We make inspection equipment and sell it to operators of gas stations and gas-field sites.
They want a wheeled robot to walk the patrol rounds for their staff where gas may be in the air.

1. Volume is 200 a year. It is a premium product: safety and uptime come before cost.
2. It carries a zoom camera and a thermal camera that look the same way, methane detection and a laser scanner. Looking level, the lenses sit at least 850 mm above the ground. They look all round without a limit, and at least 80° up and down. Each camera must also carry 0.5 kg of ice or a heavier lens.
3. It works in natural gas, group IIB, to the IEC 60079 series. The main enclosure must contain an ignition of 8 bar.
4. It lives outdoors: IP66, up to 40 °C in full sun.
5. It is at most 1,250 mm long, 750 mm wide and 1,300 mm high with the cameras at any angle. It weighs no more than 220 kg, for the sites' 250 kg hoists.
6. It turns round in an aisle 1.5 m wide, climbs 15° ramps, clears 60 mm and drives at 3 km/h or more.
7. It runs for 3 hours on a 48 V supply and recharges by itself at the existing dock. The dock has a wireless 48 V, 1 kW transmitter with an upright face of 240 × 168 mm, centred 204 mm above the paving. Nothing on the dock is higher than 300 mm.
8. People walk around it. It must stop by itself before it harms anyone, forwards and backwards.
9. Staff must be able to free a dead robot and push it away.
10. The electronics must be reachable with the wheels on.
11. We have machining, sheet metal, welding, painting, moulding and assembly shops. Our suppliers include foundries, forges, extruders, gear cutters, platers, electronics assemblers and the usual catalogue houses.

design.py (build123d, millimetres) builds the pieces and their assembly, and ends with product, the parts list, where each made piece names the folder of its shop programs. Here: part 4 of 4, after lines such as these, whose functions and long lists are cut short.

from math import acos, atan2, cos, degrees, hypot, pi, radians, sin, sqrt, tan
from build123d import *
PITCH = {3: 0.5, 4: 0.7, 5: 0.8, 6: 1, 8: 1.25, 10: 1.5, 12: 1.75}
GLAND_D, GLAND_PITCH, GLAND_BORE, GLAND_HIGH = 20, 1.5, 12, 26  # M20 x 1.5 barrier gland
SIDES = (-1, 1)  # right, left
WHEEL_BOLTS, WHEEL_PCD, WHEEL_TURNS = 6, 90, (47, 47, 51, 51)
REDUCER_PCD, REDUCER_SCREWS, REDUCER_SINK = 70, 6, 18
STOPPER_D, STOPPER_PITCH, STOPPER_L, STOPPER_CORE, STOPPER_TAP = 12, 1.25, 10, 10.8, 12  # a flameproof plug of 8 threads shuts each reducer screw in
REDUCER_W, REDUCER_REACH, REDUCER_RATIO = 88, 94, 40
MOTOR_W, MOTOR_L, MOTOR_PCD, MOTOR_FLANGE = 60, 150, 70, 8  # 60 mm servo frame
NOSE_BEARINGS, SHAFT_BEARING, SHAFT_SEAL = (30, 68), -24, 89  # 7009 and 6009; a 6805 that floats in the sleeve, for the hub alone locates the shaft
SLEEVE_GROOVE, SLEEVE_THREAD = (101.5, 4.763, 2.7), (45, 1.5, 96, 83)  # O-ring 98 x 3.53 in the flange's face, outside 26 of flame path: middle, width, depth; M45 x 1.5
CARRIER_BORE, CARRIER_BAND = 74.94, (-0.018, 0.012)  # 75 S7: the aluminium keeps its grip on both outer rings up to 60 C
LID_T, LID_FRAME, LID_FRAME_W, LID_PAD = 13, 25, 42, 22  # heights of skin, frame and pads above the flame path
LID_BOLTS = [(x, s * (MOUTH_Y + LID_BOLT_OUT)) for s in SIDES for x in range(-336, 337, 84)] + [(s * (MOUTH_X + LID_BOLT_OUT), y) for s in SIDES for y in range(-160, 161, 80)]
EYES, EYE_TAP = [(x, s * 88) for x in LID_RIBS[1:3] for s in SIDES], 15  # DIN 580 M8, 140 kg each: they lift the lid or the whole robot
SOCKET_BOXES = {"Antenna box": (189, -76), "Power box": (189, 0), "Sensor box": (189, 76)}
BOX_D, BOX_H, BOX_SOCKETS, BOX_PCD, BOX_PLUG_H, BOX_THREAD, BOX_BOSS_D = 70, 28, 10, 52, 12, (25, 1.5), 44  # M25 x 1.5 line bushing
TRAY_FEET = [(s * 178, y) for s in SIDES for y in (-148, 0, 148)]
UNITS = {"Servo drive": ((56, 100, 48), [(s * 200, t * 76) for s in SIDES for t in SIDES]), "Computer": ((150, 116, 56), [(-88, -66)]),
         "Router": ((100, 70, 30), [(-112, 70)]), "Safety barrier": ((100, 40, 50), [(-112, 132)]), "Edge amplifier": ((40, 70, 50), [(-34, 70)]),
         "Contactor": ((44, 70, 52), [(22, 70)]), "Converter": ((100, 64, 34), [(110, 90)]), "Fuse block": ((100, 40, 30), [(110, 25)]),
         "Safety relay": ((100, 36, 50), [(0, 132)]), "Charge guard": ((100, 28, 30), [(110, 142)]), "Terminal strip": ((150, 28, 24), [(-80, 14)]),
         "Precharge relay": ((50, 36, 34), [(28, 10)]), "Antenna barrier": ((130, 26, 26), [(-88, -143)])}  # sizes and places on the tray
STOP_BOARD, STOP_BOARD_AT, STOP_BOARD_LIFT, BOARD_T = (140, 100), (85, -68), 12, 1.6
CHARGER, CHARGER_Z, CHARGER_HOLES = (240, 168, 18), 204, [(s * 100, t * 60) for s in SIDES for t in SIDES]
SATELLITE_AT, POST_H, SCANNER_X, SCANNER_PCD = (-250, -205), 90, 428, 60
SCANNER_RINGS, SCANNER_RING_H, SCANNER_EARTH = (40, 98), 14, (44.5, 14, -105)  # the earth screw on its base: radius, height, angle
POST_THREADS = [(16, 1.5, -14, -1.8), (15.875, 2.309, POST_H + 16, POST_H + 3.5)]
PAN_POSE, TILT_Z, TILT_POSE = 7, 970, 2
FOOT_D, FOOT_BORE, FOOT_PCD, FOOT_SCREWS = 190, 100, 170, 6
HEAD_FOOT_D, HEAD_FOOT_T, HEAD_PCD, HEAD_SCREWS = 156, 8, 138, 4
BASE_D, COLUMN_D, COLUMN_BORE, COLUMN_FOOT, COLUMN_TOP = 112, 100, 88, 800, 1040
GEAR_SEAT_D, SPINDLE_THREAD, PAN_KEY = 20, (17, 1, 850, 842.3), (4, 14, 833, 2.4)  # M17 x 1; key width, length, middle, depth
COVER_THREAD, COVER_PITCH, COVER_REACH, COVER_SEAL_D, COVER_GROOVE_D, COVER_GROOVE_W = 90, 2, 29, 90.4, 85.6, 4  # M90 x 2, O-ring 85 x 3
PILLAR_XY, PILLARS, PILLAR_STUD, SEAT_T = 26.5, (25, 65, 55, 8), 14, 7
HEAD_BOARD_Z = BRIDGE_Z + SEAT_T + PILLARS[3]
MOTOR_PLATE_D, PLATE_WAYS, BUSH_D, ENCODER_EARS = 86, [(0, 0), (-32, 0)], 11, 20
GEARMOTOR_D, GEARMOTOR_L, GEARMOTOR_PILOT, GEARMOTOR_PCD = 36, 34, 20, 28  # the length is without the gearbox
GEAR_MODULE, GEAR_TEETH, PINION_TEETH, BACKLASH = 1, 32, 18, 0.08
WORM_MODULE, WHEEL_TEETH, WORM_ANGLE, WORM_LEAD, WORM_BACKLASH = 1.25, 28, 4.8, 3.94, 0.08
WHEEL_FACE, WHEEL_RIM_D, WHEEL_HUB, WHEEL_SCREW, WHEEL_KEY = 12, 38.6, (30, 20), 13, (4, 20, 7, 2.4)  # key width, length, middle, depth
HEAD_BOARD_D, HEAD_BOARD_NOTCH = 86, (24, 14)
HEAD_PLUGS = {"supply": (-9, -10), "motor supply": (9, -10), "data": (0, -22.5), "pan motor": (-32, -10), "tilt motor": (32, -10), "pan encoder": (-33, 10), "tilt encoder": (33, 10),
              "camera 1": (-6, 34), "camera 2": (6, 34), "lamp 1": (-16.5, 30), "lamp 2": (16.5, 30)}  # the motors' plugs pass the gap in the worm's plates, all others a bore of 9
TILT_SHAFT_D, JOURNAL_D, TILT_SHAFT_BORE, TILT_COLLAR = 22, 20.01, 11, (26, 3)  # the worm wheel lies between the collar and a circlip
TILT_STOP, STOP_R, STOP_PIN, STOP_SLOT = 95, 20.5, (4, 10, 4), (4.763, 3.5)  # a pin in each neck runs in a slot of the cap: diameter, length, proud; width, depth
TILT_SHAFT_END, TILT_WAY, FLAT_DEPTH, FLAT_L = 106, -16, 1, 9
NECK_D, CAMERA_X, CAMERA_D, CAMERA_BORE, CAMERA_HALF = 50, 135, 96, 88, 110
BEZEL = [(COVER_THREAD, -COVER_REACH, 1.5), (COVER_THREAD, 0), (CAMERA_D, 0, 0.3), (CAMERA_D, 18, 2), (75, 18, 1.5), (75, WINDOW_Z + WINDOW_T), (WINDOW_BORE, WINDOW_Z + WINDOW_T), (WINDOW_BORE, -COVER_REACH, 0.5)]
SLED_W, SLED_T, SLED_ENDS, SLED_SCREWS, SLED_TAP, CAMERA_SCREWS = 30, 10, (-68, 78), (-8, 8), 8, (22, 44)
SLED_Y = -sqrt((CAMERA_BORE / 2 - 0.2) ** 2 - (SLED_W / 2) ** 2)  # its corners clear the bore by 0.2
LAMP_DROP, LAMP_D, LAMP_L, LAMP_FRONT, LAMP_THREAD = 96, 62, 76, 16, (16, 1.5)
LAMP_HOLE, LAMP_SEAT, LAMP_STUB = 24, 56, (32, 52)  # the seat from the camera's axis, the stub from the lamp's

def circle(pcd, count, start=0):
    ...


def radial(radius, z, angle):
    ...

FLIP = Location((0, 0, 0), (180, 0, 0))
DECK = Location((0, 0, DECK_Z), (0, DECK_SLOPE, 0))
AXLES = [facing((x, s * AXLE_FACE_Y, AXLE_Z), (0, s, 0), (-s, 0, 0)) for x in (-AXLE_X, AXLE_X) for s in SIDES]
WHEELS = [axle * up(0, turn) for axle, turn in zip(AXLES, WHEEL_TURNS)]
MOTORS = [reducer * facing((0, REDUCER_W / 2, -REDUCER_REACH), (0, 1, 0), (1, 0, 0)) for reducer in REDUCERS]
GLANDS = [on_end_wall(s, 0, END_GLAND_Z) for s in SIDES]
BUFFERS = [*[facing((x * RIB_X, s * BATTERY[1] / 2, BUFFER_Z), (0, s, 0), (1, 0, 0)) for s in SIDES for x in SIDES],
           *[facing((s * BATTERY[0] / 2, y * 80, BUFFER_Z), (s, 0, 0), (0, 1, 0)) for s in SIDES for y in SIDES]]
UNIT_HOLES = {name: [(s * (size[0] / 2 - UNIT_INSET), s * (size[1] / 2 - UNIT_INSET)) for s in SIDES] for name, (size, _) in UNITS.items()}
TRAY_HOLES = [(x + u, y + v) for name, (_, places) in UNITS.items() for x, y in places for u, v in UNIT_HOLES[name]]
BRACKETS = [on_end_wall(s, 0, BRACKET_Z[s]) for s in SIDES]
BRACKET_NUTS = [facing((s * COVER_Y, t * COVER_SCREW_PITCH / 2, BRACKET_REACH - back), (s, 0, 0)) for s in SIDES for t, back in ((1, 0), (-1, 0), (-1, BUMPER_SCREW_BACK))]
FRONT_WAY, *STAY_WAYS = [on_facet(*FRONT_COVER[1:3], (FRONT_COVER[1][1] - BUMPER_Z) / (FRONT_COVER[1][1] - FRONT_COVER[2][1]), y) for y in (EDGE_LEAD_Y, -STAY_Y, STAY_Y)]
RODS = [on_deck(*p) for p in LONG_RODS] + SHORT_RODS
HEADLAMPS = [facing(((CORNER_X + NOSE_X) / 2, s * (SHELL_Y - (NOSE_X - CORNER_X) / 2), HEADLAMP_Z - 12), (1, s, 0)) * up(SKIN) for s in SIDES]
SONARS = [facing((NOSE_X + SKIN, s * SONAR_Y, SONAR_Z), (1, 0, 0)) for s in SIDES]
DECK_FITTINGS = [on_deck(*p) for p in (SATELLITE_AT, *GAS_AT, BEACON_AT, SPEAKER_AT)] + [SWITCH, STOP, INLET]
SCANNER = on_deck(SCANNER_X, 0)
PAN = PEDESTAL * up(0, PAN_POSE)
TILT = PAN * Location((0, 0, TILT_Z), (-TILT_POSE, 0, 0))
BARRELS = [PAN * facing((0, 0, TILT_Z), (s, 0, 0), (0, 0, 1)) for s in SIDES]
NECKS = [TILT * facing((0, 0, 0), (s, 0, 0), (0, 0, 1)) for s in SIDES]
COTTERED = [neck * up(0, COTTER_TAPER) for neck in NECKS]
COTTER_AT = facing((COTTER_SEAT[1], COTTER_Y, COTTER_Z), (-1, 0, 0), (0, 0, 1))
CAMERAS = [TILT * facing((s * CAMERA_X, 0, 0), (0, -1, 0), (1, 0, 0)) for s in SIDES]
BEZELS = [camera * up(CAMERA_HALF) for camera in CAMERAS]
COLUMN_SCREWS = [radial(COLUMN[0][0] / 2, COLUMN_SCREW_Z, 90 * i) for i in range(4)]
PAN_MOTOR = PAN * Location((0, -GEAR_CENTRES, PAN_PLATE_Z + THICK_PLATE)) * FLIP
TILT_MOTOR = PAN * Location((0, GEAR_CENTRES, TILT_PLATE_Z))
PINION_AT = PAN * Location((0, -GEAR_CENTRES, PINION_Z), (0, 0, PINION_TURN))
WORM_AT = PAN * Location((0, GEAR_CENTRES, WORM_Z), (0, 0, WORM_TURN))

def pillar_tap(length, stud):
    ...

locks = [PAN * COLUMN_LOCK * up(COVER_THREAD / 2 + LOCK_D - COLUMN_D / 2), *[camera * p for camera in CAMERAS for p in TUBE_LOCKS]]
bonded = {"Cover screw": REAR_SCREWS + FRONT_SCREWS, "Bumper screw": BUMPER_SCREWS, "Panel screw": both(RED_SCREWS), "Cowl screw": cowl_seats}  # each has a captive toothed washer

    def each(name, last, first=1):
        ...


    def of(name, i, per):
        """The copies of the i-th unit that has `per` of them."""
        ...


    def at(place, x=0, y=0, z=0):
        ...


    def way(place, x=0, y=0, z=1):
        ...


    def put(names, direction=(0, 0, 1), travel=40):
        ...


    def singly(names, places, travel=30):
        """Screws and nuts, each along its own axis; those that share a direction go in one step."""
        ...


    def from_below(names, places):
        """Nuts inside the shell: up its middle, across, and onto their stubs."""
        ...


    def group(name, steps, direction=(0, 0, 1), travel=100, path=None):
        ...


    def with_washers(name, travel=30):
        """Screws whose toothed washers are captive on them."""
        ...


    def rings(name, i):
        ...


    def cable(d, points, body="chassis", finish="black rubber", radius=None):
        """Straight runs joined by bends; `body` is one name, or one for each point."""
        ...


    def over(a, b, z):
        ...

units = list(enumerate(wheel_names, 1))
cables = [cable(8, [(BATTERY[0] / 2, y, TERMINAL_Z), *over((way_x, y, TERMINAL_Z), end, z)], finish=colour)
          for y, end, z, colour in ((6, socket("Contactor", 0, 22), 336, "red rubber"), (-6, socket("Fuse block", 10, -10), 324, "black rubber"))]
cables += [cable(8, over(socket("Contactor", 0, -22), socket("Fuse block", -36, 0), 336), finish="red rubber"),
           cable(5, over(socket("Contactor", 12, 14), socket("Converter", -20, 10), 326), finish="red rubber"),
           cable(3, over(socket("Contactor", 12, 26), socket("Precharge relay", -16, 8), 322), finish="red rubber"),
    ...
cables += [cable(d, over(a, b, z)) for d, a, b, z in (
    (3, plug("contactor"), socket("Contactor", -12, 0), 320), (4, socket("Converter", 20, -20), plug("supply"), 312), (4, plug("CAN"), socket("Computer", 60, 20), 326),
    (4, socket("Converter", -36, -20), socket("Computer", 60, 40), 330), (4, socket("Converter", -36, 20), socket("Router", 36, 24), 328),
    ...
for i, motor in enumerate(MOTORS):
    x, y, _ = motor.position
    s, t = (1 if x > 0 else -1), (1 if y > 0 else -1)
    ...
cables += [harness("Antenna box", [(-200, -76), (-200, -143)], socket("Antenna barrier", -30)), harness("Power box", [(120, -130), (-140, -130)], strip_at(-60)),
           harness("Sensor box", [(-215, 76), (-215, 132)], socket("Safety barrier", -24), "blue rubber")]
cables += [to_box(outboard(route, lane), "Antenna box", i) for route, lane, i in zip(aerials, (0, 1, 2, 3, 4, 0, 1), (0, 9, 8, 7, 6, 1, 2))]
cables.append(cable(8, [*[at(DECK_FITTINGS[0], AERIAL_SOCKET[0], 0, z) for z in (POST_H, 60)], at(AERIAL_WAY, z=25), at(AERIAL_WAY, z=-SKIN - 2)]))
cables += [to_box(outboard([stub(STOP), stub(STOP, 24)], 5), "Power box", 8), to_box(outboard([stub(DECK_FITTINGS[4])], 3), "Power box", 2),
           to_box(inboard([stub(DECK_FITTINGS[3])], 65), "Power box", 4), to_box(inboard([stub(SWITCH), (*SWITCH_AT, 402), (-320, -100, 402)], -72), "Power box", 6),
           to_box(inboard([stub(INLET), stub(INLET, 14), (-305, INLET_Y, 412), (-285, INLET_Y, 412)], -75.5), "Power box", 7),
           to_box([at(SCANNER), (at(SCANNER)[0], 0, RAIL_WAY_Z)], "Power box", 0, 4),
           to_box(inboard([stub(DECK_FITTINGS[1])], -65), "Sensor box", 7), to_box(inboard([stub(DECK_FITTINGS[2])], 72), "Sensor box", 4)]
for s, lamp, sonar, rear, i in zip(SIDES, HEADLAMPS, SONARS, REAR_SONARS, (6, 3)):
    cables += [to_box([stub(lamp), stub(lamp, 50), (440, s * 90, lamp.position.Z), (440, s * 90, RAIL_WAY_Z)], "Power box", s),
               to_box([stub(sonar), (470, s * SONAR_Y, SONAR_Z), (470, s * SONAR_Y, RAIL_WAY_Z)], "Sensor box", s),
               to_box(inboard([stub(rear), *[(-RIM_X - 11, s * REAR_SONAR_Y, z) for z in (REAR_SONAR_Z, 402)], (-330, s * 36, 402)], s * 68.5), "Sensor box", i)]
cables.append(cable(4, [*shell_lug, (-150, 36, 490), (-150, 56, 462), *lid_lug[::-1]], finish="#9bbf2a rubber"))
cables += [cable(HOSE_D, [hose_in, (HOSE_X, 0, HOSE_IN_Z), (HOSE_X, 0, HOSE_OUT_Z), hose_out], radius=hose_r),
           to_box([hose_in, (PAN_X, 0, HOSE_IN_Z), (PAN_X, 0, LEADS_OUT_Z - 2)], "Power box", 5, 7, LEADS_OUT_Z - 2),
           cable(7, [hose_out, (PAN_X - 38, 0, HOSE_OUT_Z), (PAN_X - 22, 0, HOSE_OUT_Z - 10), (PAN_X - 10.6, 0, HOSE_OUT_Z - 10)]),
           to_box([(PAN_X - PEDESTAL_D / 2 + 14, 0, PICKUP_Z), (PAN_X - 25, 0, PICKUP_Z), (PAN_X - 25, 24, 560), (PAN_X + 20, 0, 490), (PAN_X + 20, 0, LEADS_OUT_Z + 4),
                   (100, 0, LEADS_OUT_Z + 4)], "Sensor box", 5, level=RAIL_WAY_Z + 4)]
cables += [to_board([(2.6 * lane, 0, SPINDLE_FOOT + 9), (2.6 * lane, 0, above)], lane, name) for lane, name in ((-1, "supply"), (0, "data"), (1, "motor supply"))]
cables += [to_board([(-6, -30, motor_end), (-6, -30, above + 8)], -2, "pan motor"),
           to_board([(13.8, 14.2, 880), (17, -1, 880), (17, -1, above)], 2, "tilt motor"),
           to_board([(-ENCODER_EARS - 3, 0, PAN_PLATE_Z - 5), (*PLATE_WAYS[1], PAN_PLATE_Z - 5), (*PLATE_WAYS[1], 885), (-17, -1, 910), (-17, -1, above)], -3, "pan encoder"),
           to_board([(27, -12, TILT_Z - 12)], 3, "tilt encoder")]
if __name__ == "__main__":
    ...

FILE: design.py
    for i, (s, camera) in enumerate(zip(SIDES, CAMERAS), 1):
        top = HEAD_BOARD_Z + BOARD_T
        for name, d, x, y, shift, end in ((f"camera {i}", 3, TILT_WAY - 2 * s, 0, 20, [at(TILT, s * (CAMERA_X - 10)), at(camera, -s * 10, 0, 12)]),
                                          (f"lamp {i}", 2, TILT_WAY - 1.2 * s, 2.8, 12, [at(TILT, s * CAMERA_X, 2.8), at(camera, 0, LAMP_STUB[1] - LAMP_DROP, -2.8)])):
            slack = [*over((*HEAD_PLUGS[name], top), (x + shift, 11.5 - HEAD_BOARD_D / 2, TILT_Z - 24), top + 24), (x, y - 22, TILT_Z - 24), (x, y - 22, TILT_Z + 23)]  # the loop pays out as the head tilts
            cables.append(cable(d, [at(PAN, *p) for p in slack] + [at(TILT, x, y, 23), at(TILT, x, y), *end], ["pan"] * 5 + ["tilt"] * 5))

    def axle_steps(i):
        out, back = way(AXLES[i - 1]), way(AXLES[i - 1], z=-1)
        side = way(WHEELS[i - 1], 1, 0, 0)
        return [*group(f"axle {i}", [put(f"Axle sleeve-{i}"), put(f"Sleeve seal-{i}", back), put(f"Shaft seal-{i}", out), put(f"Axle shaft-{i}", out, 200),
                                     put(rings("Shaft bearing", i), back, 70), put(f"Reducer key-{i}", side)], out, 100),
                put(of("Sleeve screw", i, 4), out),
                *group(f"gearmotor {i}", [put([f"Reducer case-{i}", f"Reducer output-{i}", f"Reducer input-{i}"]), put([f"Servo motor-{i}", f"Servo rotor-{i}"]),
                                          put(of("Motor screw", i, 4), travel=160)], path=[[50 * v for v in back], [0, 0, 300]]),
                put(of("Reducer screw", i, REDUCER_SCREWS), out, 140), put(of("Stopping plug", i, REDUCER_SCREWS), out, 140),
                *group(f"carrier {i}", [put(f"Wheel carrier-{i}"), put(rings("Thrust bearing", i), back), put(f"Carrier seal-{i}", back),
                                        put(f"Bearing spacer-{i}", out, 90), put(rings("Wheel bearing", i), out, 70)], out, 120),  # both outer rings are pressed in on the bench; the inner rings slide onto the sleeve
                put(f"Sleeve nut-{i}", out, 50), put(f"Hub key-{i}", side, 14),
                put(f"Drive hub-{i}", out), put(f"End plate-{i}", out), put(f"End screw-{i}", out)]

    def tilt_cap_steps(i):
        out, back = way(BARRELS[i - 1]), way(BARRELS[i - 1], z=-1)
        steps = [put(f"Tilt cap-{i}"), put(f"Cap seal-{i}", back), put(rings("Tilt bearing", i), out), put(f"Tilt seal-{i}", out)]
        steps += [put(["Tilt encoder-1", "Tilt encoder ring-1"], back)] * (i == 2)
        return [*group(f"tilt cap {i}", steps, out), put(of("Cap screw", i, 4), out), put(f"Journal seal-{i}", out, 50)]

    def camera_steps(i):
        """The housing goes on with both ends open; the leads of camera and lamp are then drawn through the shaft and out of its bush, under the open top of the column."""
        camera, nut_seat, inward = "Zoom camera-1" if i == 1 else "Thermal camera-1", COTTERED[i - 1] * COTTER_AT, way(NECKS[i - 1], z=-1)
        ahead, behind, top, below = [way(CAMERAS[i - 1], *v) for v in ((0, 0, 1), (0, 0, -1), (0, 1, 0), (0, -1, 0))]
        return [*group(f"housing {i}", [
            put(f"Camera tube-{i}"), put(f"Neck-{i}", inward), put(of("Shield post", i, 2), top), put(f"Lamp boss-{i}", below), put(f"Sled lug-{i}", behind, 60),  # TIG welded
            put(f"Stop pin-{i}", inward), put(f"Neck seal-{i}", inward),
            *group(f"sled {i}", [put(f"Sled-{i}"), put(f"Sled bush-{i}", top), put(camera, top), put(of("Camera screw", i, 2), below)], ahead, 220), put(of("Sled screw", i, 2), behind, 60),
            *group(f"lamp {i}", [put([f"Lamp-{i}", f"Lamp glass-{i}"]), put(f"Lamp nut-{i}", top)], below, 30)], way(NECKS[i - 1]), 50),
            put(f"Cotter-{i}", way(nut_seat, z=-1), 90), put(f"Cotter washer-{i}", way(nut_seat), 50), put(f"Cotter nut-{i}", way(nut_seat), 50)]

    def closing_steps(i):
        """Once the leads are plugged into the head board and tried."""
        window = "Glass window-1" if i == 1 else "Germanium window-1"
        ahead, behind, top, below = [way(CAMERAS[i - 1], *v) for v in ((0, 0, 1), (0, 0, -1), (0, 1, 0), (0, -1, 0))]
        return [*group(f"bezel {i}", [put(f"Bezel-{i}"), put(window, behind, 60), put(f"Window clip-{i}", behind, 60), put(f"Cover seal-{i + 1}", behind)], ahead, 50),
                *group(f"rear cap {i}", [put(f"Rear cap-{i}"), put(f"Cover seal-{i + 3}", ahead)], behind, 50), put(each("Locking screw", 2 * i + 1, 2 * i), below, 20),
                put(f"Sun shield-{i}", top, 60), put(of("Shield screw", i, 2), top)]

    down, ahead, behind, deck_up, deck_down = (0, 0, -1), (1, 0, 0), (-1, 0, 0), way(DECK), way(DECK, z=-1)
    fittings = ["Antenna post-1", *each("Gas detector", 2), ["Beacon-1", "Beacon lens-1"], "Loudspeaker-1", "Main switch-1", "Stop button-1", "Tow inlet-1", *each("Headlamp", 2), *each("Ultrasonic sensor", 2)]
    last_washer = sum(map(len, bonded.values()))
    fitting_places = DECK_FITTINGS + HEADLAMPS + SONARS
    tray_units = [*each("Servo drive", 4), *[f"{name}-1" for name in list(UNITS)[1:]]]
    upper_works = [
        *[step for i, s, name in ((1, -1, "Right"), (2, 1, "Left")) for step in
          group(f"rail {i}", [put(f"{name} rail-1"), put(of("Rail nut", i, 3), deck_down, 10), put(f"Rail grommet-{i}", (0, s, 0))])],
        put(each("Rail screw", 8), travel=100), put(each("Pedestal dowel", 2)),
        *group("pedestal", [put("Pedestal foot-1"), put("Pedestal tube-1"), put("Pedestal top-1"), put(each("Pedestal dowel", 4, 3)), put("Grommet-1", behind), put("Grommet-2", ahead),
                            put("Sound pickup-1", behind)]), put(each("Pedestal screw", FOOT_SCREWS), travel=360),
        *group("shell", [
            put("Deck-1"), put("Spoiler-1", behind), put("Right skin-1", (0, -1, 0)), put("Left skin-1", (0, 1, 0)), put("Nose-1", ahead), put(each("Cowl nut", 4), deck_down, 10),
            put("Earth stud-1", deck_up), *[put(name, deck_down) for name in (f"Toothed washer-{last_washer + 1}", "Earth lug-1", "Earth nut-1")],
            *[step for i, s, name in ((1, -1, "Right"), (2, 1, "Left")) for step in [
                *group(f"panel {i}", [put(f"{name} panel-1"), put(of("Panel stud", i, 4), (0, s, 0))], (0, s, 0)), {"put": of("Panel nut", i, 4), "path": [[0, -s * 110, 0], [0, 0, -300]]}]],
            *singly(each("Long antenna", 3) + each("Short antenna", 3), RODS), *from_below(each("Antenna nut", 6), RODS),
            *[put(name, way(place)) for name, place in zip(fittings, fitting_places)], *from_below(each("Fitting nut", len(fittings)), fitting_places),
            put("Cover grommet-2", deck_up), put("Satellite antenna-1", deck_up), put(["Scanner base-1", "Scanner window-1", *each("Scanner ring", 2), "Scanner cap-1"], deck_up),
            put(each("Scanner screw", 4), deck_down), put("Scanner earth screw-1", way(SCANNER * radial(*SCANNER_EARTH)))], travel=620),
        put(each("Deck screw", 6), deck_up), *[put(name, travel=70) for name in (f"Toothed washer-{last_washer + 2}", "Earth lug-2", "Earth screw-1")],
        *[step for name, s in (("Right", -1), ("Left", 1)) for step in
          group(f"cowl {name}", [put(f"{name} cowl-1"), put(f"{name} crest-1", deck_up)], path=[[0, s * 35, 0], [60, s * 47, 0], [0, 0, 250]])],
        *with_washers("Cowl screw", 60), put("Base seal-1"),
        *group("head", [
            put("Pan base-1"), put("Pan spindle-1", down, 150), put(each("Spindle screw", 4), down, 60), put(["Slip ring-1", "Slip ring rotor-1"], down, 60),
            put(each("Slip ring screw", 3), down, 60), put("Head gland-1", behind),
            put(rings("Pan bearing", 1), travel=100), put("Pan spacer-1", travel=80), *group("pan hub", [put("Pan hub-1"), put("Pan seal-1", down)]),
            put(rings("Pan bearing", 2), travel=50), put("Pan key-1", ahead, 8), *group("pinion plate", [put("Pinion plate-1"), put(rings("Pinion bearing", 1))]),
            put("Pan gear-1"), put("Spindle nut-1"), put(each("Short pillar", 4)),
            *group("pan drive", [put("Motor plate-1"), put(each("Plate bush", 2)), put(["Pan gearmotor-1", "Pan gearmotor shaft-1"]), put(each("Gearmotor screw", 4), down), put("Pan pinion-1", down),
                                 put("Pinion screw-1", way(PINION_AT, -1, 0, 0), 10), put(["Pan encoder-1", "Pan encoder ring-1"], down), put(each("Encoder screw", 2))]),
            put(each("Long pillar", 4)),
            *group("column", [put("Column-1"), put("Barrel-1", way(BARRELS[0])), put("Barrel-2", way(BARRELS[1])),  # TIG welded
                              put("Column seal-1", down)], travel=220),
            *singly(each("Column screw", 4), [PAN * p for p in COLUMN_SCREWS]),
            *group("tilt drive", [put("Tilt plate-1"), put(["Tilt gearmotor-1", "Tilt gearmotor shaft-1"], down), put(each("Tilt motor screw", 4)), put("Worm-1"),
                                  put("Worm screw-1", way(WORM_AT, 1, 0, 0), 10)], travel=200),
            put(each("Bridge pillar", 4), travel=130), {"put": ["Worm wheel-1"], "path": [way(PAN, 0, -5, 0), [0, 0, 110]]},
            *group("tilt shaft", [put("Tilt shaft-1"), put("Wheel key-1", way(NECKS[1], 0, 1, 0))], way(BARRELS[0]), 220), put("Wheel clip-1", way(BARRELS[1]), 100),
            *tilt_cap_steps(1), *tilt_cap_steps(2), put(["Wheel set screw-1", "Shaft bush-1"], way(TILT), 90), *camera_steps(1), *camera_steps(2),
            *group("worm bridge", [put("Worm bridge-1"), put(rings("Worm bearing", 1)), put(each("Worm washer", 3, 2)), put(each("Keeper screw", 2))], travel=70),
            put("Worm washer-1", travel=60), put("Worm end screw-1", travel=60),
            put(each("Top pillar", 4), travel=70), put("Head board-1", travel=60), put(each("Head board screw", 4), travel=60),
            *group("dome", [put("Dome-1"), put("Cover seal-1", down)]), put("Locking screw-1", way(locks[0]), 20), *closing_steps(1), *closing_steps(2)]),
        *[{"put": [name], "path": [[0, 0, 24], [2 * x, 2 * y, 0]]} for name, (x, y) in zip(each("Head screw", HEAD_SCREWS), circle(HEAD_PCD, HEAD_SCREWS, 45))]]
    order = [put("Hull-1"), *singly(each("Gland", 2), GLANDS), put(each("Lid dowel", 2)), *[step for i, _ in units for step in axle_steps(i)],
             *group("battery", [put("Battery-1"), *singly(each("Battery buffer", len(BUFFERS)), BUFFERS)], travel=300),
             *group("electronics", [put("Tray-1"), put(each("Tray grommet", 2)), put(each("Battery pad", 2), down, 200), put(tray_units), put(each("Unit screw", len(TRAY_HOLES)), down, 200), put(each("Board pillar", 6)),
                                    put(each("Board screw", 6), down, 200), put("Stop board-1"), put(each("Board screw", 12, 7))], travel=300),
             put(each("Tray screw", len(TRAY_FEET)), travel=120),
             put("Lid seal-1"), *group("lid", [put("Lid-1"), put([f"{name}-1" for name in SOCKET_BOXES]), put(each("Eye bolt", len(EYES)))], travel=300),
             put(each("Lid washer", len(LID_BOLTS)), travel=80), put(each("Lid screw", len(LID_BOLTS)), travel=100), *upper_works,
             *[step for i, bracket in enumerate(BRACKETS, 1) for step in [
                 *group(f"bracket {i}", [put(f"End bracket-{i}"), *singly(of("Bracket nut", i, 6), [bracket * p * FLIP for p in BRACKET_NUTS], 10)], way(bracket)),
                 put(of("Bracket screw", i, 4), way(bracket))]],
             *group("rear cover", [put("Rear cover-1"), put("Strap nut-1", travel=10), put("Charging receiver-1", behind), put(each("Receiver screw", 4), ahead),
                                   put(each("Ultrasonic sensor", 4, 3), behind), put(each("Fitting nut", len(fittings) + 2, len(fittings) + 1), ahead),
                                   put("Earthing strap-1", down), put("Strap screw-1", down)], behind, 130),
             *group("front cover", [put("Front cover-1"), put("Cover grommet-1", way(FRONT_WAY))], ahead, 170), *with_washers("Cover screw"),
             *group("bumper", [put("Bumper bar-1"), put(each("Bumper stay", 2), behind), put("Safety edge-1", ahead, 130)], ahead, 170), *with_washers("Bumper screw"),
             *[step for i, s in zip((1, 2), SIDES) for step in group(f"sill {i}", [put(f"Sill-{i}"), put(of("Sill nut", i, 2), (0, -s, 1), 10)], path=[[0, -s * 50, 0], [0, 0, -70]])],
             put(each("Sill screw", 4), down), *with_washers("Panel screw"),
             *[step for i, _ in units for step in [*group(f"wheel {i}", [put(f"Rim-{i}"), put(f"Tyre-{i}", way(AXLES[i - 1], z=-1), 90)], way(AXLES[i - 1])),
                                                   put(of("Wheel screw", i, WHEEL_BOLTS), way(AXLES[i - 1]))]]]

    def thread(d, start, end, male=False, pitch=None):
        return {"male": male, "d": d, "pitch": pitch or PITCH[d], "from": list(start), "to": list(end)}

    def axial(d, z0, z1, male=False, pitch=None):
        return thread(d, (0, 0, z0), (0, 0, z1), male, pitch)

    def holes(d, points, z0, z1):
        return [thread(d, (x, y, z0), (x, y, z1)) for x, y in points]

    def made(name, material, finish, **more):
        return {name: {"folder": name.lower().replace(" ", "_"), "material": material, "finish": finish, **more}}

    def bought(name, what, finish, grams, material="aluminium", threads=None):
        return {name: {"bought": what, "finish": finish, "material": material, "grams": grams, **({"threads": threads} if threads else {})}}

    def unit(name, what, finish, grams):
        return bought(name, what, finish, grams, threads=holes(4, UNIT_HOLES[name], 0, 10))

    def fitting(name, what, finish, grams, material="aluminium"):
        return bought(name, what, finish, grams, material, [axial(16, 0, -14, True, 1.5)])

    def pillar(name, d, length, stud):
        threads = [axial(d, length, length - pillar_tap(length, stud))] + [axial(d, 0, -stud, True)] * bool(stud)
        return bought(name, f"hexagon pillar M{d} x {length}", "stainless steel", round(length * d * d / 60), "stainless steel", threads)

    black, red, sheet, stainless, aluminium, shaft_steel = "#17171b paint", "#ee2a1b paint", "aluminium 5052-H32", "stainless steel 304", "aluminium 6061-T6", "alloy steel 42CrMo4"
    reducer = "right-angle planetary reducer 40:1, frame 90, hollow output 25, 60 N m"
    servo = "servo motor 48 V 400 W 3000 rpm, frame 60, with 24 V spring brake and encoder"
    pan_motor, tilt_motor = "planetary geared DC motor 36 mm 24 V 12 W, 3 N m at 9 rpm, keyed shaft", "planetary geared DC motor 36 mm 24 V 12 W, 0.45 N m at 190 rpm"
    worm_bearing = "flanged ball bearing F608-2Z, 8 x 22 x 7"
    scanner, beacon, lamp, slip_ring = "flameproof 3D laser scanner 24 V 12 W", "flameproof LED beacon 24 V 3 W", "flameproof LED spotlight 24 V 6 W", "capsule slip ring 22 mm, 18 ways, 2 A"
    pan_encoder, tilt_encoder = "hollow absolute encoder 5 V with own bearings and spring tether, bore 14", "hollow absolute encoder 5 V, bore 22"
    pieces = {
        **made("Hull", "aluminium A356", black), **made("Lid", "aluminium A356", black), **made("Tray", sheet, "aluminium"),
        **made("Axle sleeve", "aluminium 7075-T6", "black anodised aluminium", threads=[axial(SLEEVE_THREAD[0], *SLEEVE_THREAD[2:], True, SLEEVE_THREAD[1])]), **made("Axle shaft", shaft_steel, "zinc steel"),
        **made("Wheel carrier", "aluminium 7075-T6", "black anodised aluminium"), **made("Bearing spacer", "steel C45", "steel"), **made("Drive hub", "steel C45", "blackened steel"),
        **made("End plate", stainless, "stainless steel"), **made("Rim", "aluminium A356", "#26262c paint"),
        **{k: v for name in ("Deck", "Right skin", "Left skin", "Nose", "Spoiler", "Front cover", "Rear cover", "Sill", "Right cowl", "Left cowl", "Right crest", "Left crest") for k, v in made(name, sheet, black).items()},
        **made("Right panel", sheet, red), **made("Left panel", sheet, red), **made("End bracket", sheet, "aluminium"), **made("Right rail", sheet, "aluminium"), **made("Left rail", sheet, "aluminium"),
        **made("Bumper bar", "structural steel S355", black), **made("Bumper stay", "mild steel S235", black),
        **made("Antenna post", aluminium, "white paint", threads=[axial(d, a, b, True, p) for d, p, a, b in POST_THREADS]),
        **made("Pedestal foot", sheet, black), **made("Pedestal tube", aluminium, black), **made("Pedestal top", sheet, black),
        **{k: v for name in ("Pan base", "Barrel", "Tilt cap", "Neck", "Shield post", "Sled lug", "Sun shield", "Tilt shaft") for k, v in made(name, stainless, "stainless steel").items()},
        **made("Lamp boss", stainless, "stainless steel", threads=[axial(LAMP_THREAD[0], LAMP_SEAT, CAMERA_BORE / 2, False, LAMP_THREAD[1])]),
        **made("Column", stainless, "stainless steel", threads=[axial(COVER_THREAD, COLUMN_TOP - COVER_GROOVE_W, COLUMN_TOP - COVER_REACH - 1, False, COVER_PITCH)]),
        **made("Camera tube", stainless, "stainless steel", threads=[axial(COVER_THREAD, s * (CAMERA_HALF - COVER_GROOVE_W), s * (CAMERA_HALF - COVER_REACH - 1), False, COVER_PITCH) for s in SIDES]),
        **{k: v for name in ("Dome", "Bezel", "Rear cap") for k, v in made(name, stainless, "stainless steel", threads=[axial(COVER_THREAD, -COVER_REACH, -COVER_GROOVE_W, True, COVER_PITCH)]).items()},
        **made("Pan spindle", "steel C45", "zinc steel", threads=[axial(SPINDLE_THREAD[0], *SPINDLE_THREAD[2:], True, SPINDLE_THREAD[1])]),
        **made("Pan hub", aluminium, "aluminium"), **made("Pan spacer", "steel C45", "steel"), **made("Pan gear", "steel C45", "steel"), **made("Pan pinion", shaft_steel, "steel"),

        **made("Worm", shaft_steel, "steel"), **made("Motor plate", sheet, "aluminium"), **made("Sled", aluminium, "aluminium"),
        **{k: v for name in ("Pinion plate", "Tilt plate", "Worm bridge") for k, v in made(name, aluminium, "aluminium").items()},
        **made("Stop board", "FR4", "green plastic"), **made("Head board", "FR4", "green plastic"),
        "Lid screw": {"bought": "ISO4762 M10x45", "finish": "blackened steel"},  # class 10.9, tightened to 34 kN, in black zinc flake
        # The other screws are stainless A4-80; screws, nuts and pillars go in with thread locker, plugs, lamps and glands with thread sealant, covers with anti-seize paste
        **{name: {"bought": what, **({"finish": "stainless steel"} if what.startswith("ISO") else {})} for what, names in {
            "ISO4762 M8x25": ("Sleeve screw",), "ISO4762 M8x20": ("Pedestal screw",), "ISO4762 M6x35": ("Reducer screw",), "ISO4762 M6x12": ("Tray screw", "Bracket screw", "Rail screw"),
            "ISO4762 M5x16": ("Motor screw", "Spindle screw"), "ISO4762 M3x10": ("Encoder screw",),
            "ISO7380 M8x25": ("Wheel screw",), "ISO7380 M8x16": ("End screw",), "ISO7380 M6x16": ("Head screw",), "ISO7380 M6x12": ("Sill screw",), "ISO7380 M5x20": ("Bumper screw",),
            "ISO7380 M5x10": ("Cover screw", "Receiver screw", "Strap screw", "Deck screw", "Cowl screw", "Panel screw", "Scanner screw", "Slip ring screw", "Earth screw"), "ISO7380 M5x8": ("Shield screw", "Scanner earth screw"),
            "ISO7380 M4x10": ("Unit screw", "Sled screw"), "ISO7380 M4x6": ("Head board screw", "Worm end screw"), "ISO7380 M3x14": ("Camera screw",), "ISO7380 M3x10": ("Gearmotor screw",),
            "ISO7380 M3x12": ("Tilt motor screw",), "ISO7380 M3x8": ("Board screw",), "ISO7380 M4x8": ("Keeper screw",), "ISO10642 M5x16": ("Column screw",), "ISO10642 M4x12": ("Cap screw",),
            "ISO2338 8x24": ("Lid dowel",), "ISO2338 6x14": ("Pedestal dowel",), "ISO2338 4x10": ("Stop pin",), "ISO7089 M6": ("Cotter washer",), "ISO4032 M6": ("Cotter nut",),
            "ISO4026 M3x3": ("Pinion screw", "Locking screw"), "ISO4026 M4x5": ("Worm screw",), "ISO4026 M5x6": ("Wheel set screw",), "BEARING 688": ("Pinion bearing inner", "Pinion bearing outer"),
            "CLINCH M5": ("Bracket nut", "Strap nut", "Rail nut", "Sill nut", "Cowl nut"), "STUD M4x10": ("Panel stud",), "ISO4032 M4": ("Panel nut",), "STUD M5x10": ("Earth stud",), "ISO4032 M5": ("Earth nut",), "ISO4035 M12": ("Antenna nut",),
            "ISO4035 M16x1.5": ("Fitting nut", "Lamp nut"), "BEARING 6805": ("Shaft bearing inner", "Shaft bearing outer"), "BEARING 6005": ("Pan bearing inner", "Pan bearing outer"),
            "BEARING 6804": ("Tilt bearing inner", "Tilt bearing outer"), "ORING 98x3.53": ("Sleeve seal",), "ORING 85x3": ("Cover seal",), "ORING 87x2.5": ("Pan seal",), "ORING 91x2.5": ("Column seal",),
            "ORING 118x2.5": ("Base seal",), "ORING 62x2": ("Cap seal",), "ORING 17x1.5": ("Journal seal",), "ORING 20x1.5": ("Neck seal",)}.items() for name in names},
        **bought("Thrust bearing inner", "angular-contact ball bearing 7009, 45 x 75 x 16", "steel", 90, "steel"), **bought("Thrust bearing outer", "angular-contact ball bearing 7009, 45 x 75 x 16", "steel", 150, "steel"),
        **bought("Wheel bearing inner", "ball bearing 6009-2RS C4, 45 x 75 x 16", "steel", 90, "steel"), **bought("Wheel bearing outer", "ball bearing 6009-2RS C4, 45 x 75 x 16", "steel", 150, "steel"),
        **bought("Lid seal", "O-ring cord 3.53, spliced, NBR", "black rubber", 28, "rubber NBR"), **bought("Shaft seal", "lip seal 28 x 35 x 5 NBR", "black rubber", 3, "rubber NBR"),
        **bought("Carrier seal", "lip seal 55 x 75 x 8 NBR", "black rubber", 22, "rubber NBR"), **bought("Tilt seal", "lip seal 25 x 32 x 4 NBR", "black rubber", 2, "rubber NBR"),
        **bought("Gland", "flameproof barrier cable gland M20 x 1.5", "nickel", 70, "brass", [axial(GLAND_D, 0, -12, True, GLAND_PITCH)]),
        **bought("Head gland", "flameproof cable gland M20 x 1.5 with hose tail", "stainless steel", 150, "stainless steel", [axial(GLAND_D, 0, -9, True, GLAND_PITCH)]),
        **bought("Reducer key", "parallel key DIN 6885 A 8 x 7 x 36", "steel", 15, "steel"), **bought("Hub key", "parallel key DIN 6885 A 8 x 7 x 22", "steel", 9, "steel"),
        **bought("Pan key", "parallel key DIN 6885 A 4 x 4 x 14", "steel", 1.6, "steel"), **bought("Wheel key", "parallel key DIN 6885 A 4 x 4 x 20", "steel", 2.4, "steel"),
        **bought("Worm wheel", "throated bronze worm wheel, module 1.25, 28 teeth, right hand, bore 22 with keyway", "bronze", 90, "bronze",
                 [thread(5, (WHEEL_HUB[0] / 2, 0, WHEEL_SCREW), (TILT_SHAFT_D / 2, 0, WHEEL_SCREW))]),
        **bought("Cotter", "taper cotter pin 9 x 49, M6", "stainless steel", 17, "stainless steel", [thread(6, at(COTTER_AT, z=9), at(COTTER_AT, z=-4), True)]),
        "Window clip": {**bought("Window clip", "internal circlip DIN 472, 80 x 2.5", "steel", 23, "spring steel")["Window clip"], "flexible": True},
        "Wheel clip": {**bought("Wheel clip", "external circlip DIN 471, 22 x 1.2", "steel", 1.6, "spring steel")["Wheel clip"], "flexible": True},
        **bought("Toothed washer", "toothed contact washer DIN 6798 A M5", "stainless steel", 0.2, "stainless steel"), **bought("Earth lug", "ring cable lug M5, 4 mm2, tinned", "nickel", 2, "copper"),
        **bought("Eye bolt", "lifting eye bolt DIN 580 M8", "zinc steel", 50, "steel", [axial(8, 0, -13, True)]),
        **bought("Stopping plug", "flameproof stopping plug M12 x 1.25, hexagon socket", "stainless steel", 7.5, "stainless steel", [axial(STOPPER_D, 0, -STOPPER_L, True, STOPPER_PITCH)]),
        **{k: v for name, what in (("Antenna box", "ten coaxial sockets"), ("Power box", "ten flameproof sockets 48 V 6 A"), ("Sensor box", "ten intrinsically safe sockets"))
           for k, v in bought(name, f"socket box on a potted flameproof line bushing M25 x 1.5, {what}", "nickel", 380, threads=[axial(BOX_THREAD[0], 0, -LID_PAD, True, BOX_THREAD[1])]).items()},
        **bought("Sleeve nut", "bearing lock nut KM9, M45 x 1.5", "steel", 125, "steel", [axial(45, 0, 10, False, 1.5)]),
        **bought("Spindle nut", "bearing lock nut KM3, M17 x 1", "steel", 13, "steel", [axial(17, 0, 5, False, 1)]),
        **bought("Reducer case", reducer, "#3a4652 paint", 2500, threads=holes(6, circle(REDUCER_PCD, REDUCER_SCREWS), 0, -15)
                 + [thread(5, (x, REDUCER_W / 2, y - REDUCER_REACH), (x, REDUCER_W / 2 - 11, y - REDUCER_REACH)) for x, y in circle(MOTOR_PCD, 4, 45)]),
        **bought("Reducer output", reducer, "steel", 750, "steel"), **bought("Reducer input", reducer, "steel", 100, "steel"),
        **bought("Servo motor", servo, "black paint", 1200), **bought("Servo rotor", servo, "steel", 500, "steel"),
        **bought("Tyre", "solid conductive non-marking tyre 280 x 80", "#dcbb72 rubber", 2700, "rubber NR"),
        **bought("Battery", "LiFePO4 battery pack 48 V 40 Ah with protection board, thermistor and 60 A fuse", "#27508f paint", 20000),
        **bought("Battery pad", "self-adhesive foam strip 300 x 24 x 15", "black foam", 14, "foam"), **bought("Battery buffer", "self-adhesive foam pad 40 x 30 x 5", "black foam", 1, "foam"),
        **unit("Servo drive", "CAN servo drive 48 V 25 A peak, 24 V logic supply, two-channel safe torque off", "dark grey paint", 260), **unit("Computer", "fanless computer 24 V 35 W with Ethernet switch", "aluminium", 1100),
        **unit("Router", "radio router with RTK satellite receiver 24 V 8 W", "grey paint", 260), **unit("Safety barrier", "ten-channel isolating safety barrier 24 V, Ex ia", "#2f7fc1 plastic", 260),
        **unit("Edge amplifier", "two-channel isolating switch amplifier for safety edges 24 V, Ex ia", "#2f7fc1 plastic", 150), **unit("Terminal strip", "plug-in terminal strip, 40 ways, 6 A", "grey plastic", 120),
        **unit("Safety relay", "configurable safety relay 24 V, four two-channel inputs, five separate pulse-tested outputs 2 A, monitored reset", "#e8c21c plastic", 240),
        **unit("Precharge relay", "precharge relay 48 V 10 A with resistor 22 ohm 50 W, coil 24 V", "aluminium", 90),
        **unit("Antenna barrier", "seven-way RF isolating barrier with a current-limited 5 V antenna feed, Ex ia", "#2f7fc1 paint", 220),
        **unit("Charge guard", "blocking diode module 60 V 30 A with 25 A fuse", "aluminium", 120),
        **unit("Contactor", "DC contactor 48 V 100 A with mirror contact, coil 24 V", "black plastic", 330), **unit("Converter", "DC converter 48 V to 24 V 240 W with input fuse and fused outputs", "aluminium", 380),
        **unit("Fuse block", "fuse block with negative bus, 4 x 25 A", "black plastic", 130),
        **pillar("Board pillar", 3, STOP_BOARD_LIFT, 0), **pillar("Short pillar", 4, PILLARS[0], PILLAR_STUD), **pillar("Long pillar", 4, PILLARS[1], PILLAR_STUD),
        **pillar("Bridge pillar", 4, PILLARS[2], PILLAR_STUD), **pillar("Top pillar", 4, PILLARS[3], PILLAR_STUD), **bought("Worm washer", "washer DIN 9021 M4", "stainless steel", 0.8, "stainless steel"),
        **bought("Worm bearing inner", worm_bearing, "steel", 3.5, "steel"), **bought("Worm bearing outer", worm_bearing, "steel", 10, "steel"),
        **bought("Lid washer", "bonded sealing washer M10, 20 x 2, steel and NBR", "zinc steel", 3.4, "steel"),
        **bought("Tray grommet", "rubber grommet 36 / 32", "black rubber", 4, "rubber EPDM"), **bought("Cover grommet", "rubber grommet 14 / 9", "black rubber", 1.3, "rubber EPDM"),
        **bought("Charging receiver", "encapsulated inductive charging receiver 48 V 1 kW, Ex mb IIB T4, static-dissipative case", "#34343a plastic", 1400, "PC", holes(5, CHARGER_HOLES, 0, 10)),
        **bought("Earthing strap", "conductive rubber earthing strap", "black rubber", 12, "rubber EPDM"),
        **bought("Safety edge", "self-adhesive antistatic safety edge switch 22 x 20, stroke 10, four-wire, normally closed, intrinsically safe circuit 8 V", "#8f3a44 rubber", 260, "rubber EPDM"),
        **bought("Long antenna", "flameproof rod antenna 176 mm", "white plastic", 90, "PC", [axial(12, 0, -14, True)]),
        **bought("Short antenna", "flameproof rod antenna 142 mm", "white plastic", 75, "PC", [axial(12, 0, -14, True)]),
        **bought("Satellite antenna", "intrinsically safe GNSS survey antenna 5 V, Ex ia IIB T4, static-dissipative radome, 5/8-11", "#f6ead6 plastic", 380, "ASA", [axial(15.875, 0, 20, False, 2.309)]),
        **fitting("Gas detector", "intrinsically safe methane detector 24 V", "#24262c paint", 260), **fitting("Beacon", beacon, "#3c3e46 paint", 320), **bought("Beacon lens", beacon, "#d8566a plastic", 50, "PC"),
        **fitting("Loudspeaker", "flameproof horn loudspeaker 24 V 10 W with built-in amplifier", "#e2cfbf paint", 380), **fitting("Main switch", "flameproof key switch 48 V 2 A, four poles: off, run, tow", "black plastic", 80),
        **fitting("Stop button", "flameproof mushroom stop button 24 V, three normally closed contacts", "#ee8a22 plastic", 90), **fitting("Headlamp", "flameproof LED headlamp 24 V 5 W", "#d7dde2 plastic", 90),
        **fitting("Ultrasonic sensor", "intrinsically safe self-testing ultrasonic sensor 24 V, wide beam, with distance and safe switching outputs", "dark grey plastic", 30),
        **fitting("Tow inlet", "flameproof inlet socket 24 V 5 A with screw cap", "black anodised aluminium", 60),
        **bought("Sound pickup", "intrinsically safe microphone 12 V", "#4f7fb0 paint", 110, threads=[axial(8, 0, -14, True)]),
        **bought("Scanner base", scanner, black, 900, threads=holes(5, circle(SCANNER_PCD, 4, 45), 0, 12) + [thread(5, *[at(radial(*SCANNER_EARTH), z=z) for z in (0, -10)])]),
        **bought("Scanner window", scanner, "#2c5568 plastic", 600, "glass"), **bought("Scanner ring", scanner, "aluminium", 13),
        **bought("Scanner cap", scanner, "aluminium", 250), **{k: v for name in ("Grommet", "Rail grommet") for k, v in bought(name, "rubber grommet 20 / 14", "black rubber", 3, "rubber EPDM").items()},
        **{k: v for name in ("Plate bush", "Shaft bush", "Sled bush") for k, v in bought(name, "push-in cable grommet 11 / 9, cut to length", "black rubber", 0.3, "rubber EPDM").items()},
        **bought("Slip ring", slip_ring, "black plastic", 22, "PC"), **bought("Slip ring rotor", slip_ring, "brass", 6, "brass"),
        **bought("Pan encoder", pan_encoder, "black plastic", 10, threads=holes(3, circle(2 * ENCODER_EARS, 2), 0, -6)), **bought("Pan encoder ring", pan_encoder, "steel", 7, "steel"),
        **bought("Tilt encoder", tilt_encoder, "black plastic", 16), **bought("Tilt encoder ring", tilt_encoder, "steel", 12, "steel"),
        **bought("Pan gearmotor", pan_motor, "steel", 330, "steel", holes(3, circle(GEARMOTOR_PCD, 4, 45), 0, -7)), **bought("Pan gearmotor shaft", pan_motor, "steel", 23, "steel"),
        **bought("Tilt gearmotor", tilt_motor, "steel", 270, "steel", holes(3, circle(GEARMOTOR_PCD, 4, 45), 0, -7)), **bought("Tilt gearmotor shaft", tilt_motor, "steel", 20, "steel"),
        **bought("Glass window", "coated toughened glass window 80 x 8", "#7d6683 plastic", 100, "glass"), **bought("Germanium window", "coated germanium window 80 x 8", "#85737d plastic", 213, "glass"),
        **{k: v for name, what, grams in (("Zoom camera", "1080p 30x zoom camera block 12 V 5 W, RS-485", 290), ("Thermal camera", "thermal camera core 384 x 288, 12 V 3 W, RS-485", 240))
           for k, v in bought(name, what, "black paint", grams, threads=[thread(3, (0, SLED_Y + SLED_T, z), (0, SLED_Y + SLED_T + 6, z)) for z in CAMERA_SCREWS]).items()},
        **bought("Lamp", lamp, "stainless steel", 480, "stainless steel", [thread(LAMP_THREAD[0], (0, LAMP_STUB[0], 0), (0, LAMP_STUB[1], 0), True, LAMP_THREAD[1])]),
        **bought("Lamp glass", lamp, "#6d4a5c plastic", 26, "glass"),
    }

    bodies = {"chassis": ["Hull-1"],
              "pan": [*each("Pan bearing outer", 2), "Pan hub-1", "Pan seal-1", "Column seal-1", "Slip ring rotor-1", "Pan encoder-1", *each("Encoder screw", 2), *each("Short pillar", 4), *each("Long pillar", 4),
                      *each("Bridge pillar", 4), *each("Top pillar", 4), "Motor plate-1", "Tilt plate-1", *each("Plate bush", 2), "Pan gearmotor-1", "Tilt gearmotor-1", *each("Gearmotor screw", 4),
                      *each("Tilt motor screw", 4), "Pinion plate-1", "Pinion bearing outer-1", *each("Worm washer", 3, 2), *each("Keeper screw", 2), "Locking screw-1",
                      "Worm bridge-1", "Worm bearing outer-1", "Column-1", *each("Column screw", 4), *each("Barrel", 2),
                      *each("Tilt cap", 2), *each("Cap seal", 2), *each("Cap screw", 8), *each("Tilt bearing outer", 2), *each("Tilt seal", 2), "Tilt encoder-1", "Head board-1",
                      *each("Head board screw", 4), "Dome-1", "Cover seal-1"],
              "pan motor": ["Pan gearmotor shaft-1", "Pan pinion-1", "Pinion screw-1", "Pinion bearing inner-1"],
              "tilt motor": ["Tilt gearmotor shaft-1", "Worm-1", "Worm screw-1", "Worm bearing inner-1", "Worm washer-1", "Worm end screw-1"],
              "tilt": ["Tilt shaft-1", "Shaft bush-1", "Worm wheel-1", "Wheel key-1", "Wheel clip-1", "Wheel set screw-1", "Tilt encoder ring-1", "Glass window-1", "Germanium window-1", "Zoom camera-1", "Thermal camera-1", *each("Cover seal", 5, 2),
                       *each("Locking screw", 5, 2), *[c for name in ("Stop pin", "Cotter", "Cotter washer", "Cotter nut", "Window clip", "Journal seal", "Neck seal") for c in each(name, 2)],
                       *[c for name in ("Tilt bearing inner", "Neck", "Camera tube", "Bezel", "Rear cap", "Sled", "Sled bush", "Sled lug", "Lamp boss", "Lamp nut", "Lamp", "Lamp glass", "Sun shield") for c in each(name, 2)],
                       *[c for name in ("Sled screw", "Camera screw", "Shield post", "Shield screw") for c in each(name, 4)]]}
    joins = [["Deck-1", f"{name}-1", "weld"] for name in ("Right skin", "Left skin", "Nose", "Spoiler")]  # TIG, ground flush
    joins += [[f"{side} skin-1", f"{name}-1", "weld"] for side in ("Right", "Left") for name in ("Nose", "Spoiler")]
    joins += [["Pedestal tube-1", "Pedestal foot-1", "weld"], ["Pedestal tube-1", "Pedestal top-1", "weld"], ["Safety edge-1", "Bumper bar-1", "glue"], ["Strap nut-1", "Rear cover-1", "press"],
              ["Earth stud-1", "Deck-1", "press"], ["Pan spindle-1", "Pan base-1", "press"], *[[stay, "Bumper bar-1", "weld"] for stay in each("Bumper stay", 2)],
              ["Glass window-1", "Bezel-1", "glue"], ["Germanium window-1", "Bezel-2", "glue"], ["Pan encoder ring-1", "Pan spindle-1", "glue"],
              ["Pinion bearing outer-1", "Pinion plate-1", "glue"], ["Pinion bearing inner-1", "Pan gearmotor shaft-1", "glue"], ["Tilt encoder-1", "Tilt cap-2", "glue"], ["Tilt encoder ring-1", "Tilt shaft-1", "glue"], ["Shaft bush-1", "Tilt shaft-1", "press"],
              *[[nut, "Deck-1", "press"] for nut in each("Cowl nut", 4)], *[[pad, "Battery-1", "glue"] for pad in each("Battery buffer", len(BUFFERS))]]
    for i, side in ((1, "Right"), (2, "Left")):
        joins += [[c, host, "press"] for names, host in ((of("Bracket nut", i, 6), f"End bracket-{i}"), (of("Rail nut", i, 3), f"{side} rail-1"), (of("Sill nut", i, 2), f"Sill-{i}"),
                                                         (of("Panel stud", i, 4), f"{side} panel-1"), ([f"Plate bush-{i}"], "Motor plate-1"), ([f"Sled bush-{i}"], f"Sled-{i}"),
                                                         ([f"Lid dowel-{i}"], "Hull-1"), ([f"Pedestal dowel-{i}"], "Lid-1"), ([f"Pedestal dowel-{i + 2}"], "Pedestal top-1"),
                                                         ([f"Stop pin-{i}"], f"Neck-{i}")) for c in names]
        joins += [[f"Battery pad-{i}", "Tray-1", "glue"], [f"Barrel-{i}", "Column-1", "weld"], [f"{side} crest-1", f"{side} cowl-1", "weld"],
                  *[[c, f"Camera tube-{i}", "weld"] for c in (f"Neck-{i}", f"Lamp boss-{i}", f"Sled lug-{i}", *of("Shield post", i, 2))],
                  [f"Pan bearing inner-{i}", "Pan spindle-1", "press"], [f"Tilt seal-{i}", f"Tilt cap-{i}", "press"],
                  [f"Tilt bearing inner-{i}", "Tilt shaft-1", "press"], [f"Tilt bearing outer-{i}", f"Tilt cap-{i}", "press"]]  # the outer rings are push fits against the cap's shoulder
    tilt_range = [s * TILT_STOP - TILT_POSE for s in SIDES]  # the controller turns back 5 degrees before each stop
    joints = [{"name": "pan", "type": "hinge", "on": "chassis", "moves": "pan", "at": at(PAN, z=COLUMN_FOOT), "axis": [0, 0, 1]},
              {"name": "tilt", "type": "hinge", "on": "pan", "moves": "tilt", "at": at(TILT), "axis": way(TILT, -1, 0, 0), "range": tilt_range},
              {"name": "pan motor", "type": "hinge", "on": "pan", "moves": "pan motor", "at": at(PAN_MOTOR), "axis": [0, 0, 1]},
              {"name": "tilt motor", "type": "hinge", "on": "pan", "moves": "tilt motor", "at": at(TILT_MOTOR), "axis": [0, 0, 1]}]
    # Neither mesh needs setting: the hub centres the pinion's plate, the column both plates of the worm.
    couples = [{"follows": "pan motor", "drive": "pan", "ratio": GEAR_TEETH / PINION_TEETH, "between": ["Pan pinion-1", "Pan gear-1"]},
               {"follows": "tilt motor", "drive": "tilt", "ratio": WHEEL_TEETH, "between": ["Worm-1", "Worm wheel-1"]}]
    drives = [{"joint": "pan", "by": ["Pan gearmotor-1", "Pan gearmotor shaft-1"], "rated": 5, "peak": 9, "speed": 30},  # 3 N m at 9 rpm, times 32 / 18
              {"joint": "tilt", "by": ["Tilt gearmotor-1", "Tilt gearmotor shaft-1"], "rated": 5, "peak": 9, "speed": 40}]  # 0.45 N m at 190 rpm, times 28, at 42% efficiency
    for i, name in units:
        bodies[f"{name} wheel"] = [f"{piece}-{i}" for piece in ("Tyre", "Rim", "Drive hub", "Wheel carrier", "Carrier seal", "Thrust bearing outer", "Wheel bearing outer", "Axle shaft", "Reducer key",
                                                                "Hub key", "Reducer output", "End plate", "End screw", "Shaft bearing inner")] + of("Wheel screw", i, WHEEL_BOLTS)
        bodies[f"{name} rotor"] = [f"Servo rotor-{i}", f"Reducer input-{i}"]
        joins += [[f"{a}-{i}", f"{b}-{i}", "press"] for a, b in (("Carrier seal", "Wheel carrier"), ("Shaft seal", "Axle sleeve"), ("Thrust bearing outer", "Wheel carrier"),
                                                                 ("Wheel bearing outer", "Wheel carrier"), ("Shaft bearing inner", "Axle shaft"))]
        joins += [[f"Tyre-{i}", f"Rim-{i}", "glue"]]  # bonded by the tyre maker
        joints += [{"name": f"{name} wheel", "type": "hinge", "on": "chassis", "moves": f"{name} wheel", "at": at(AXLES[i - 1], z=NOSE_BEARINGS[1]), "axis": [0, 1, 0]},
                   {"name": f"{name} rotor", "type": "hinge", "on": "chassis", "moves": f"{name} rotor", "at": at(MOTORS[i - 1]), "axis": [0, 0, 1]}]
        couples.append({"follows": f"{name} rotor", "drive": f"{name} wheel", "ratio": REDUCER_RATIO, "between": [f"Reducer input-{i}", f"Reducer output-{i}"], "unit": True})
        drives.append({"joint": f"{name} wheel", "by": [f"Servo motor-{i}", f"Servo rotor-{i}"], "rated": 45, "peak": 90, "speed": 450, "brake": True})  # 1.27 N m times 40, at 90%

    product = {
        "name": "Explosion-proof wheeled inspection robot", "yearly": 200, "pieces": pieces, "bodies": bodies, "joins": joins, "joints": joints, "couples": couples, "drives": drives,
        "stops": [{"joint": "tilt", "at": end, "between": ["Stop pin-1", "Tilt cap-1"]} for end in tilt_range],
        "rolls": {"along": [1, 0, 0], "wheels": [[f"{name} wheel", f"Tyre-{i}"] for i, name in units]},  # it also turns on the spot, its sides running against each other
        "tools": [{"on": f"Bezel-{i}", "at": at(BEZELS[i - 1], z=BEZEL[3][1]), "payload_kg": 0.5} for i in (1, 2)],
        "tolerances": {"Wheel carrier": {"features": [{"at": [0, 0, z + 8], "size": list(CARRIER_BAND)} for z in NOSE_BEARINGS]}},
        "cables": cables, "order": order,
        "show": [{"move": {"roll": 500, "pan": 83}, "seconds": 2}, {"move": {"tilt": 60}, "seconds": 1}, {"light": True, "seconds": 0.5},
                 {"move": {"pan": 263, "tilt": -40}, "seconds": 2}, {"move": {"roll": 0, "pan": 360, "tilt": 0}, "seconds": 1.5}],
        "spec": {"grams": 200000, "size": [1100, 650, 1060], "volts": 48, "ip": 66, "run_hours": 3,
                 "loads": [{"in": "Hull-1", "bar": 8}]},  # an ignition inside
    }
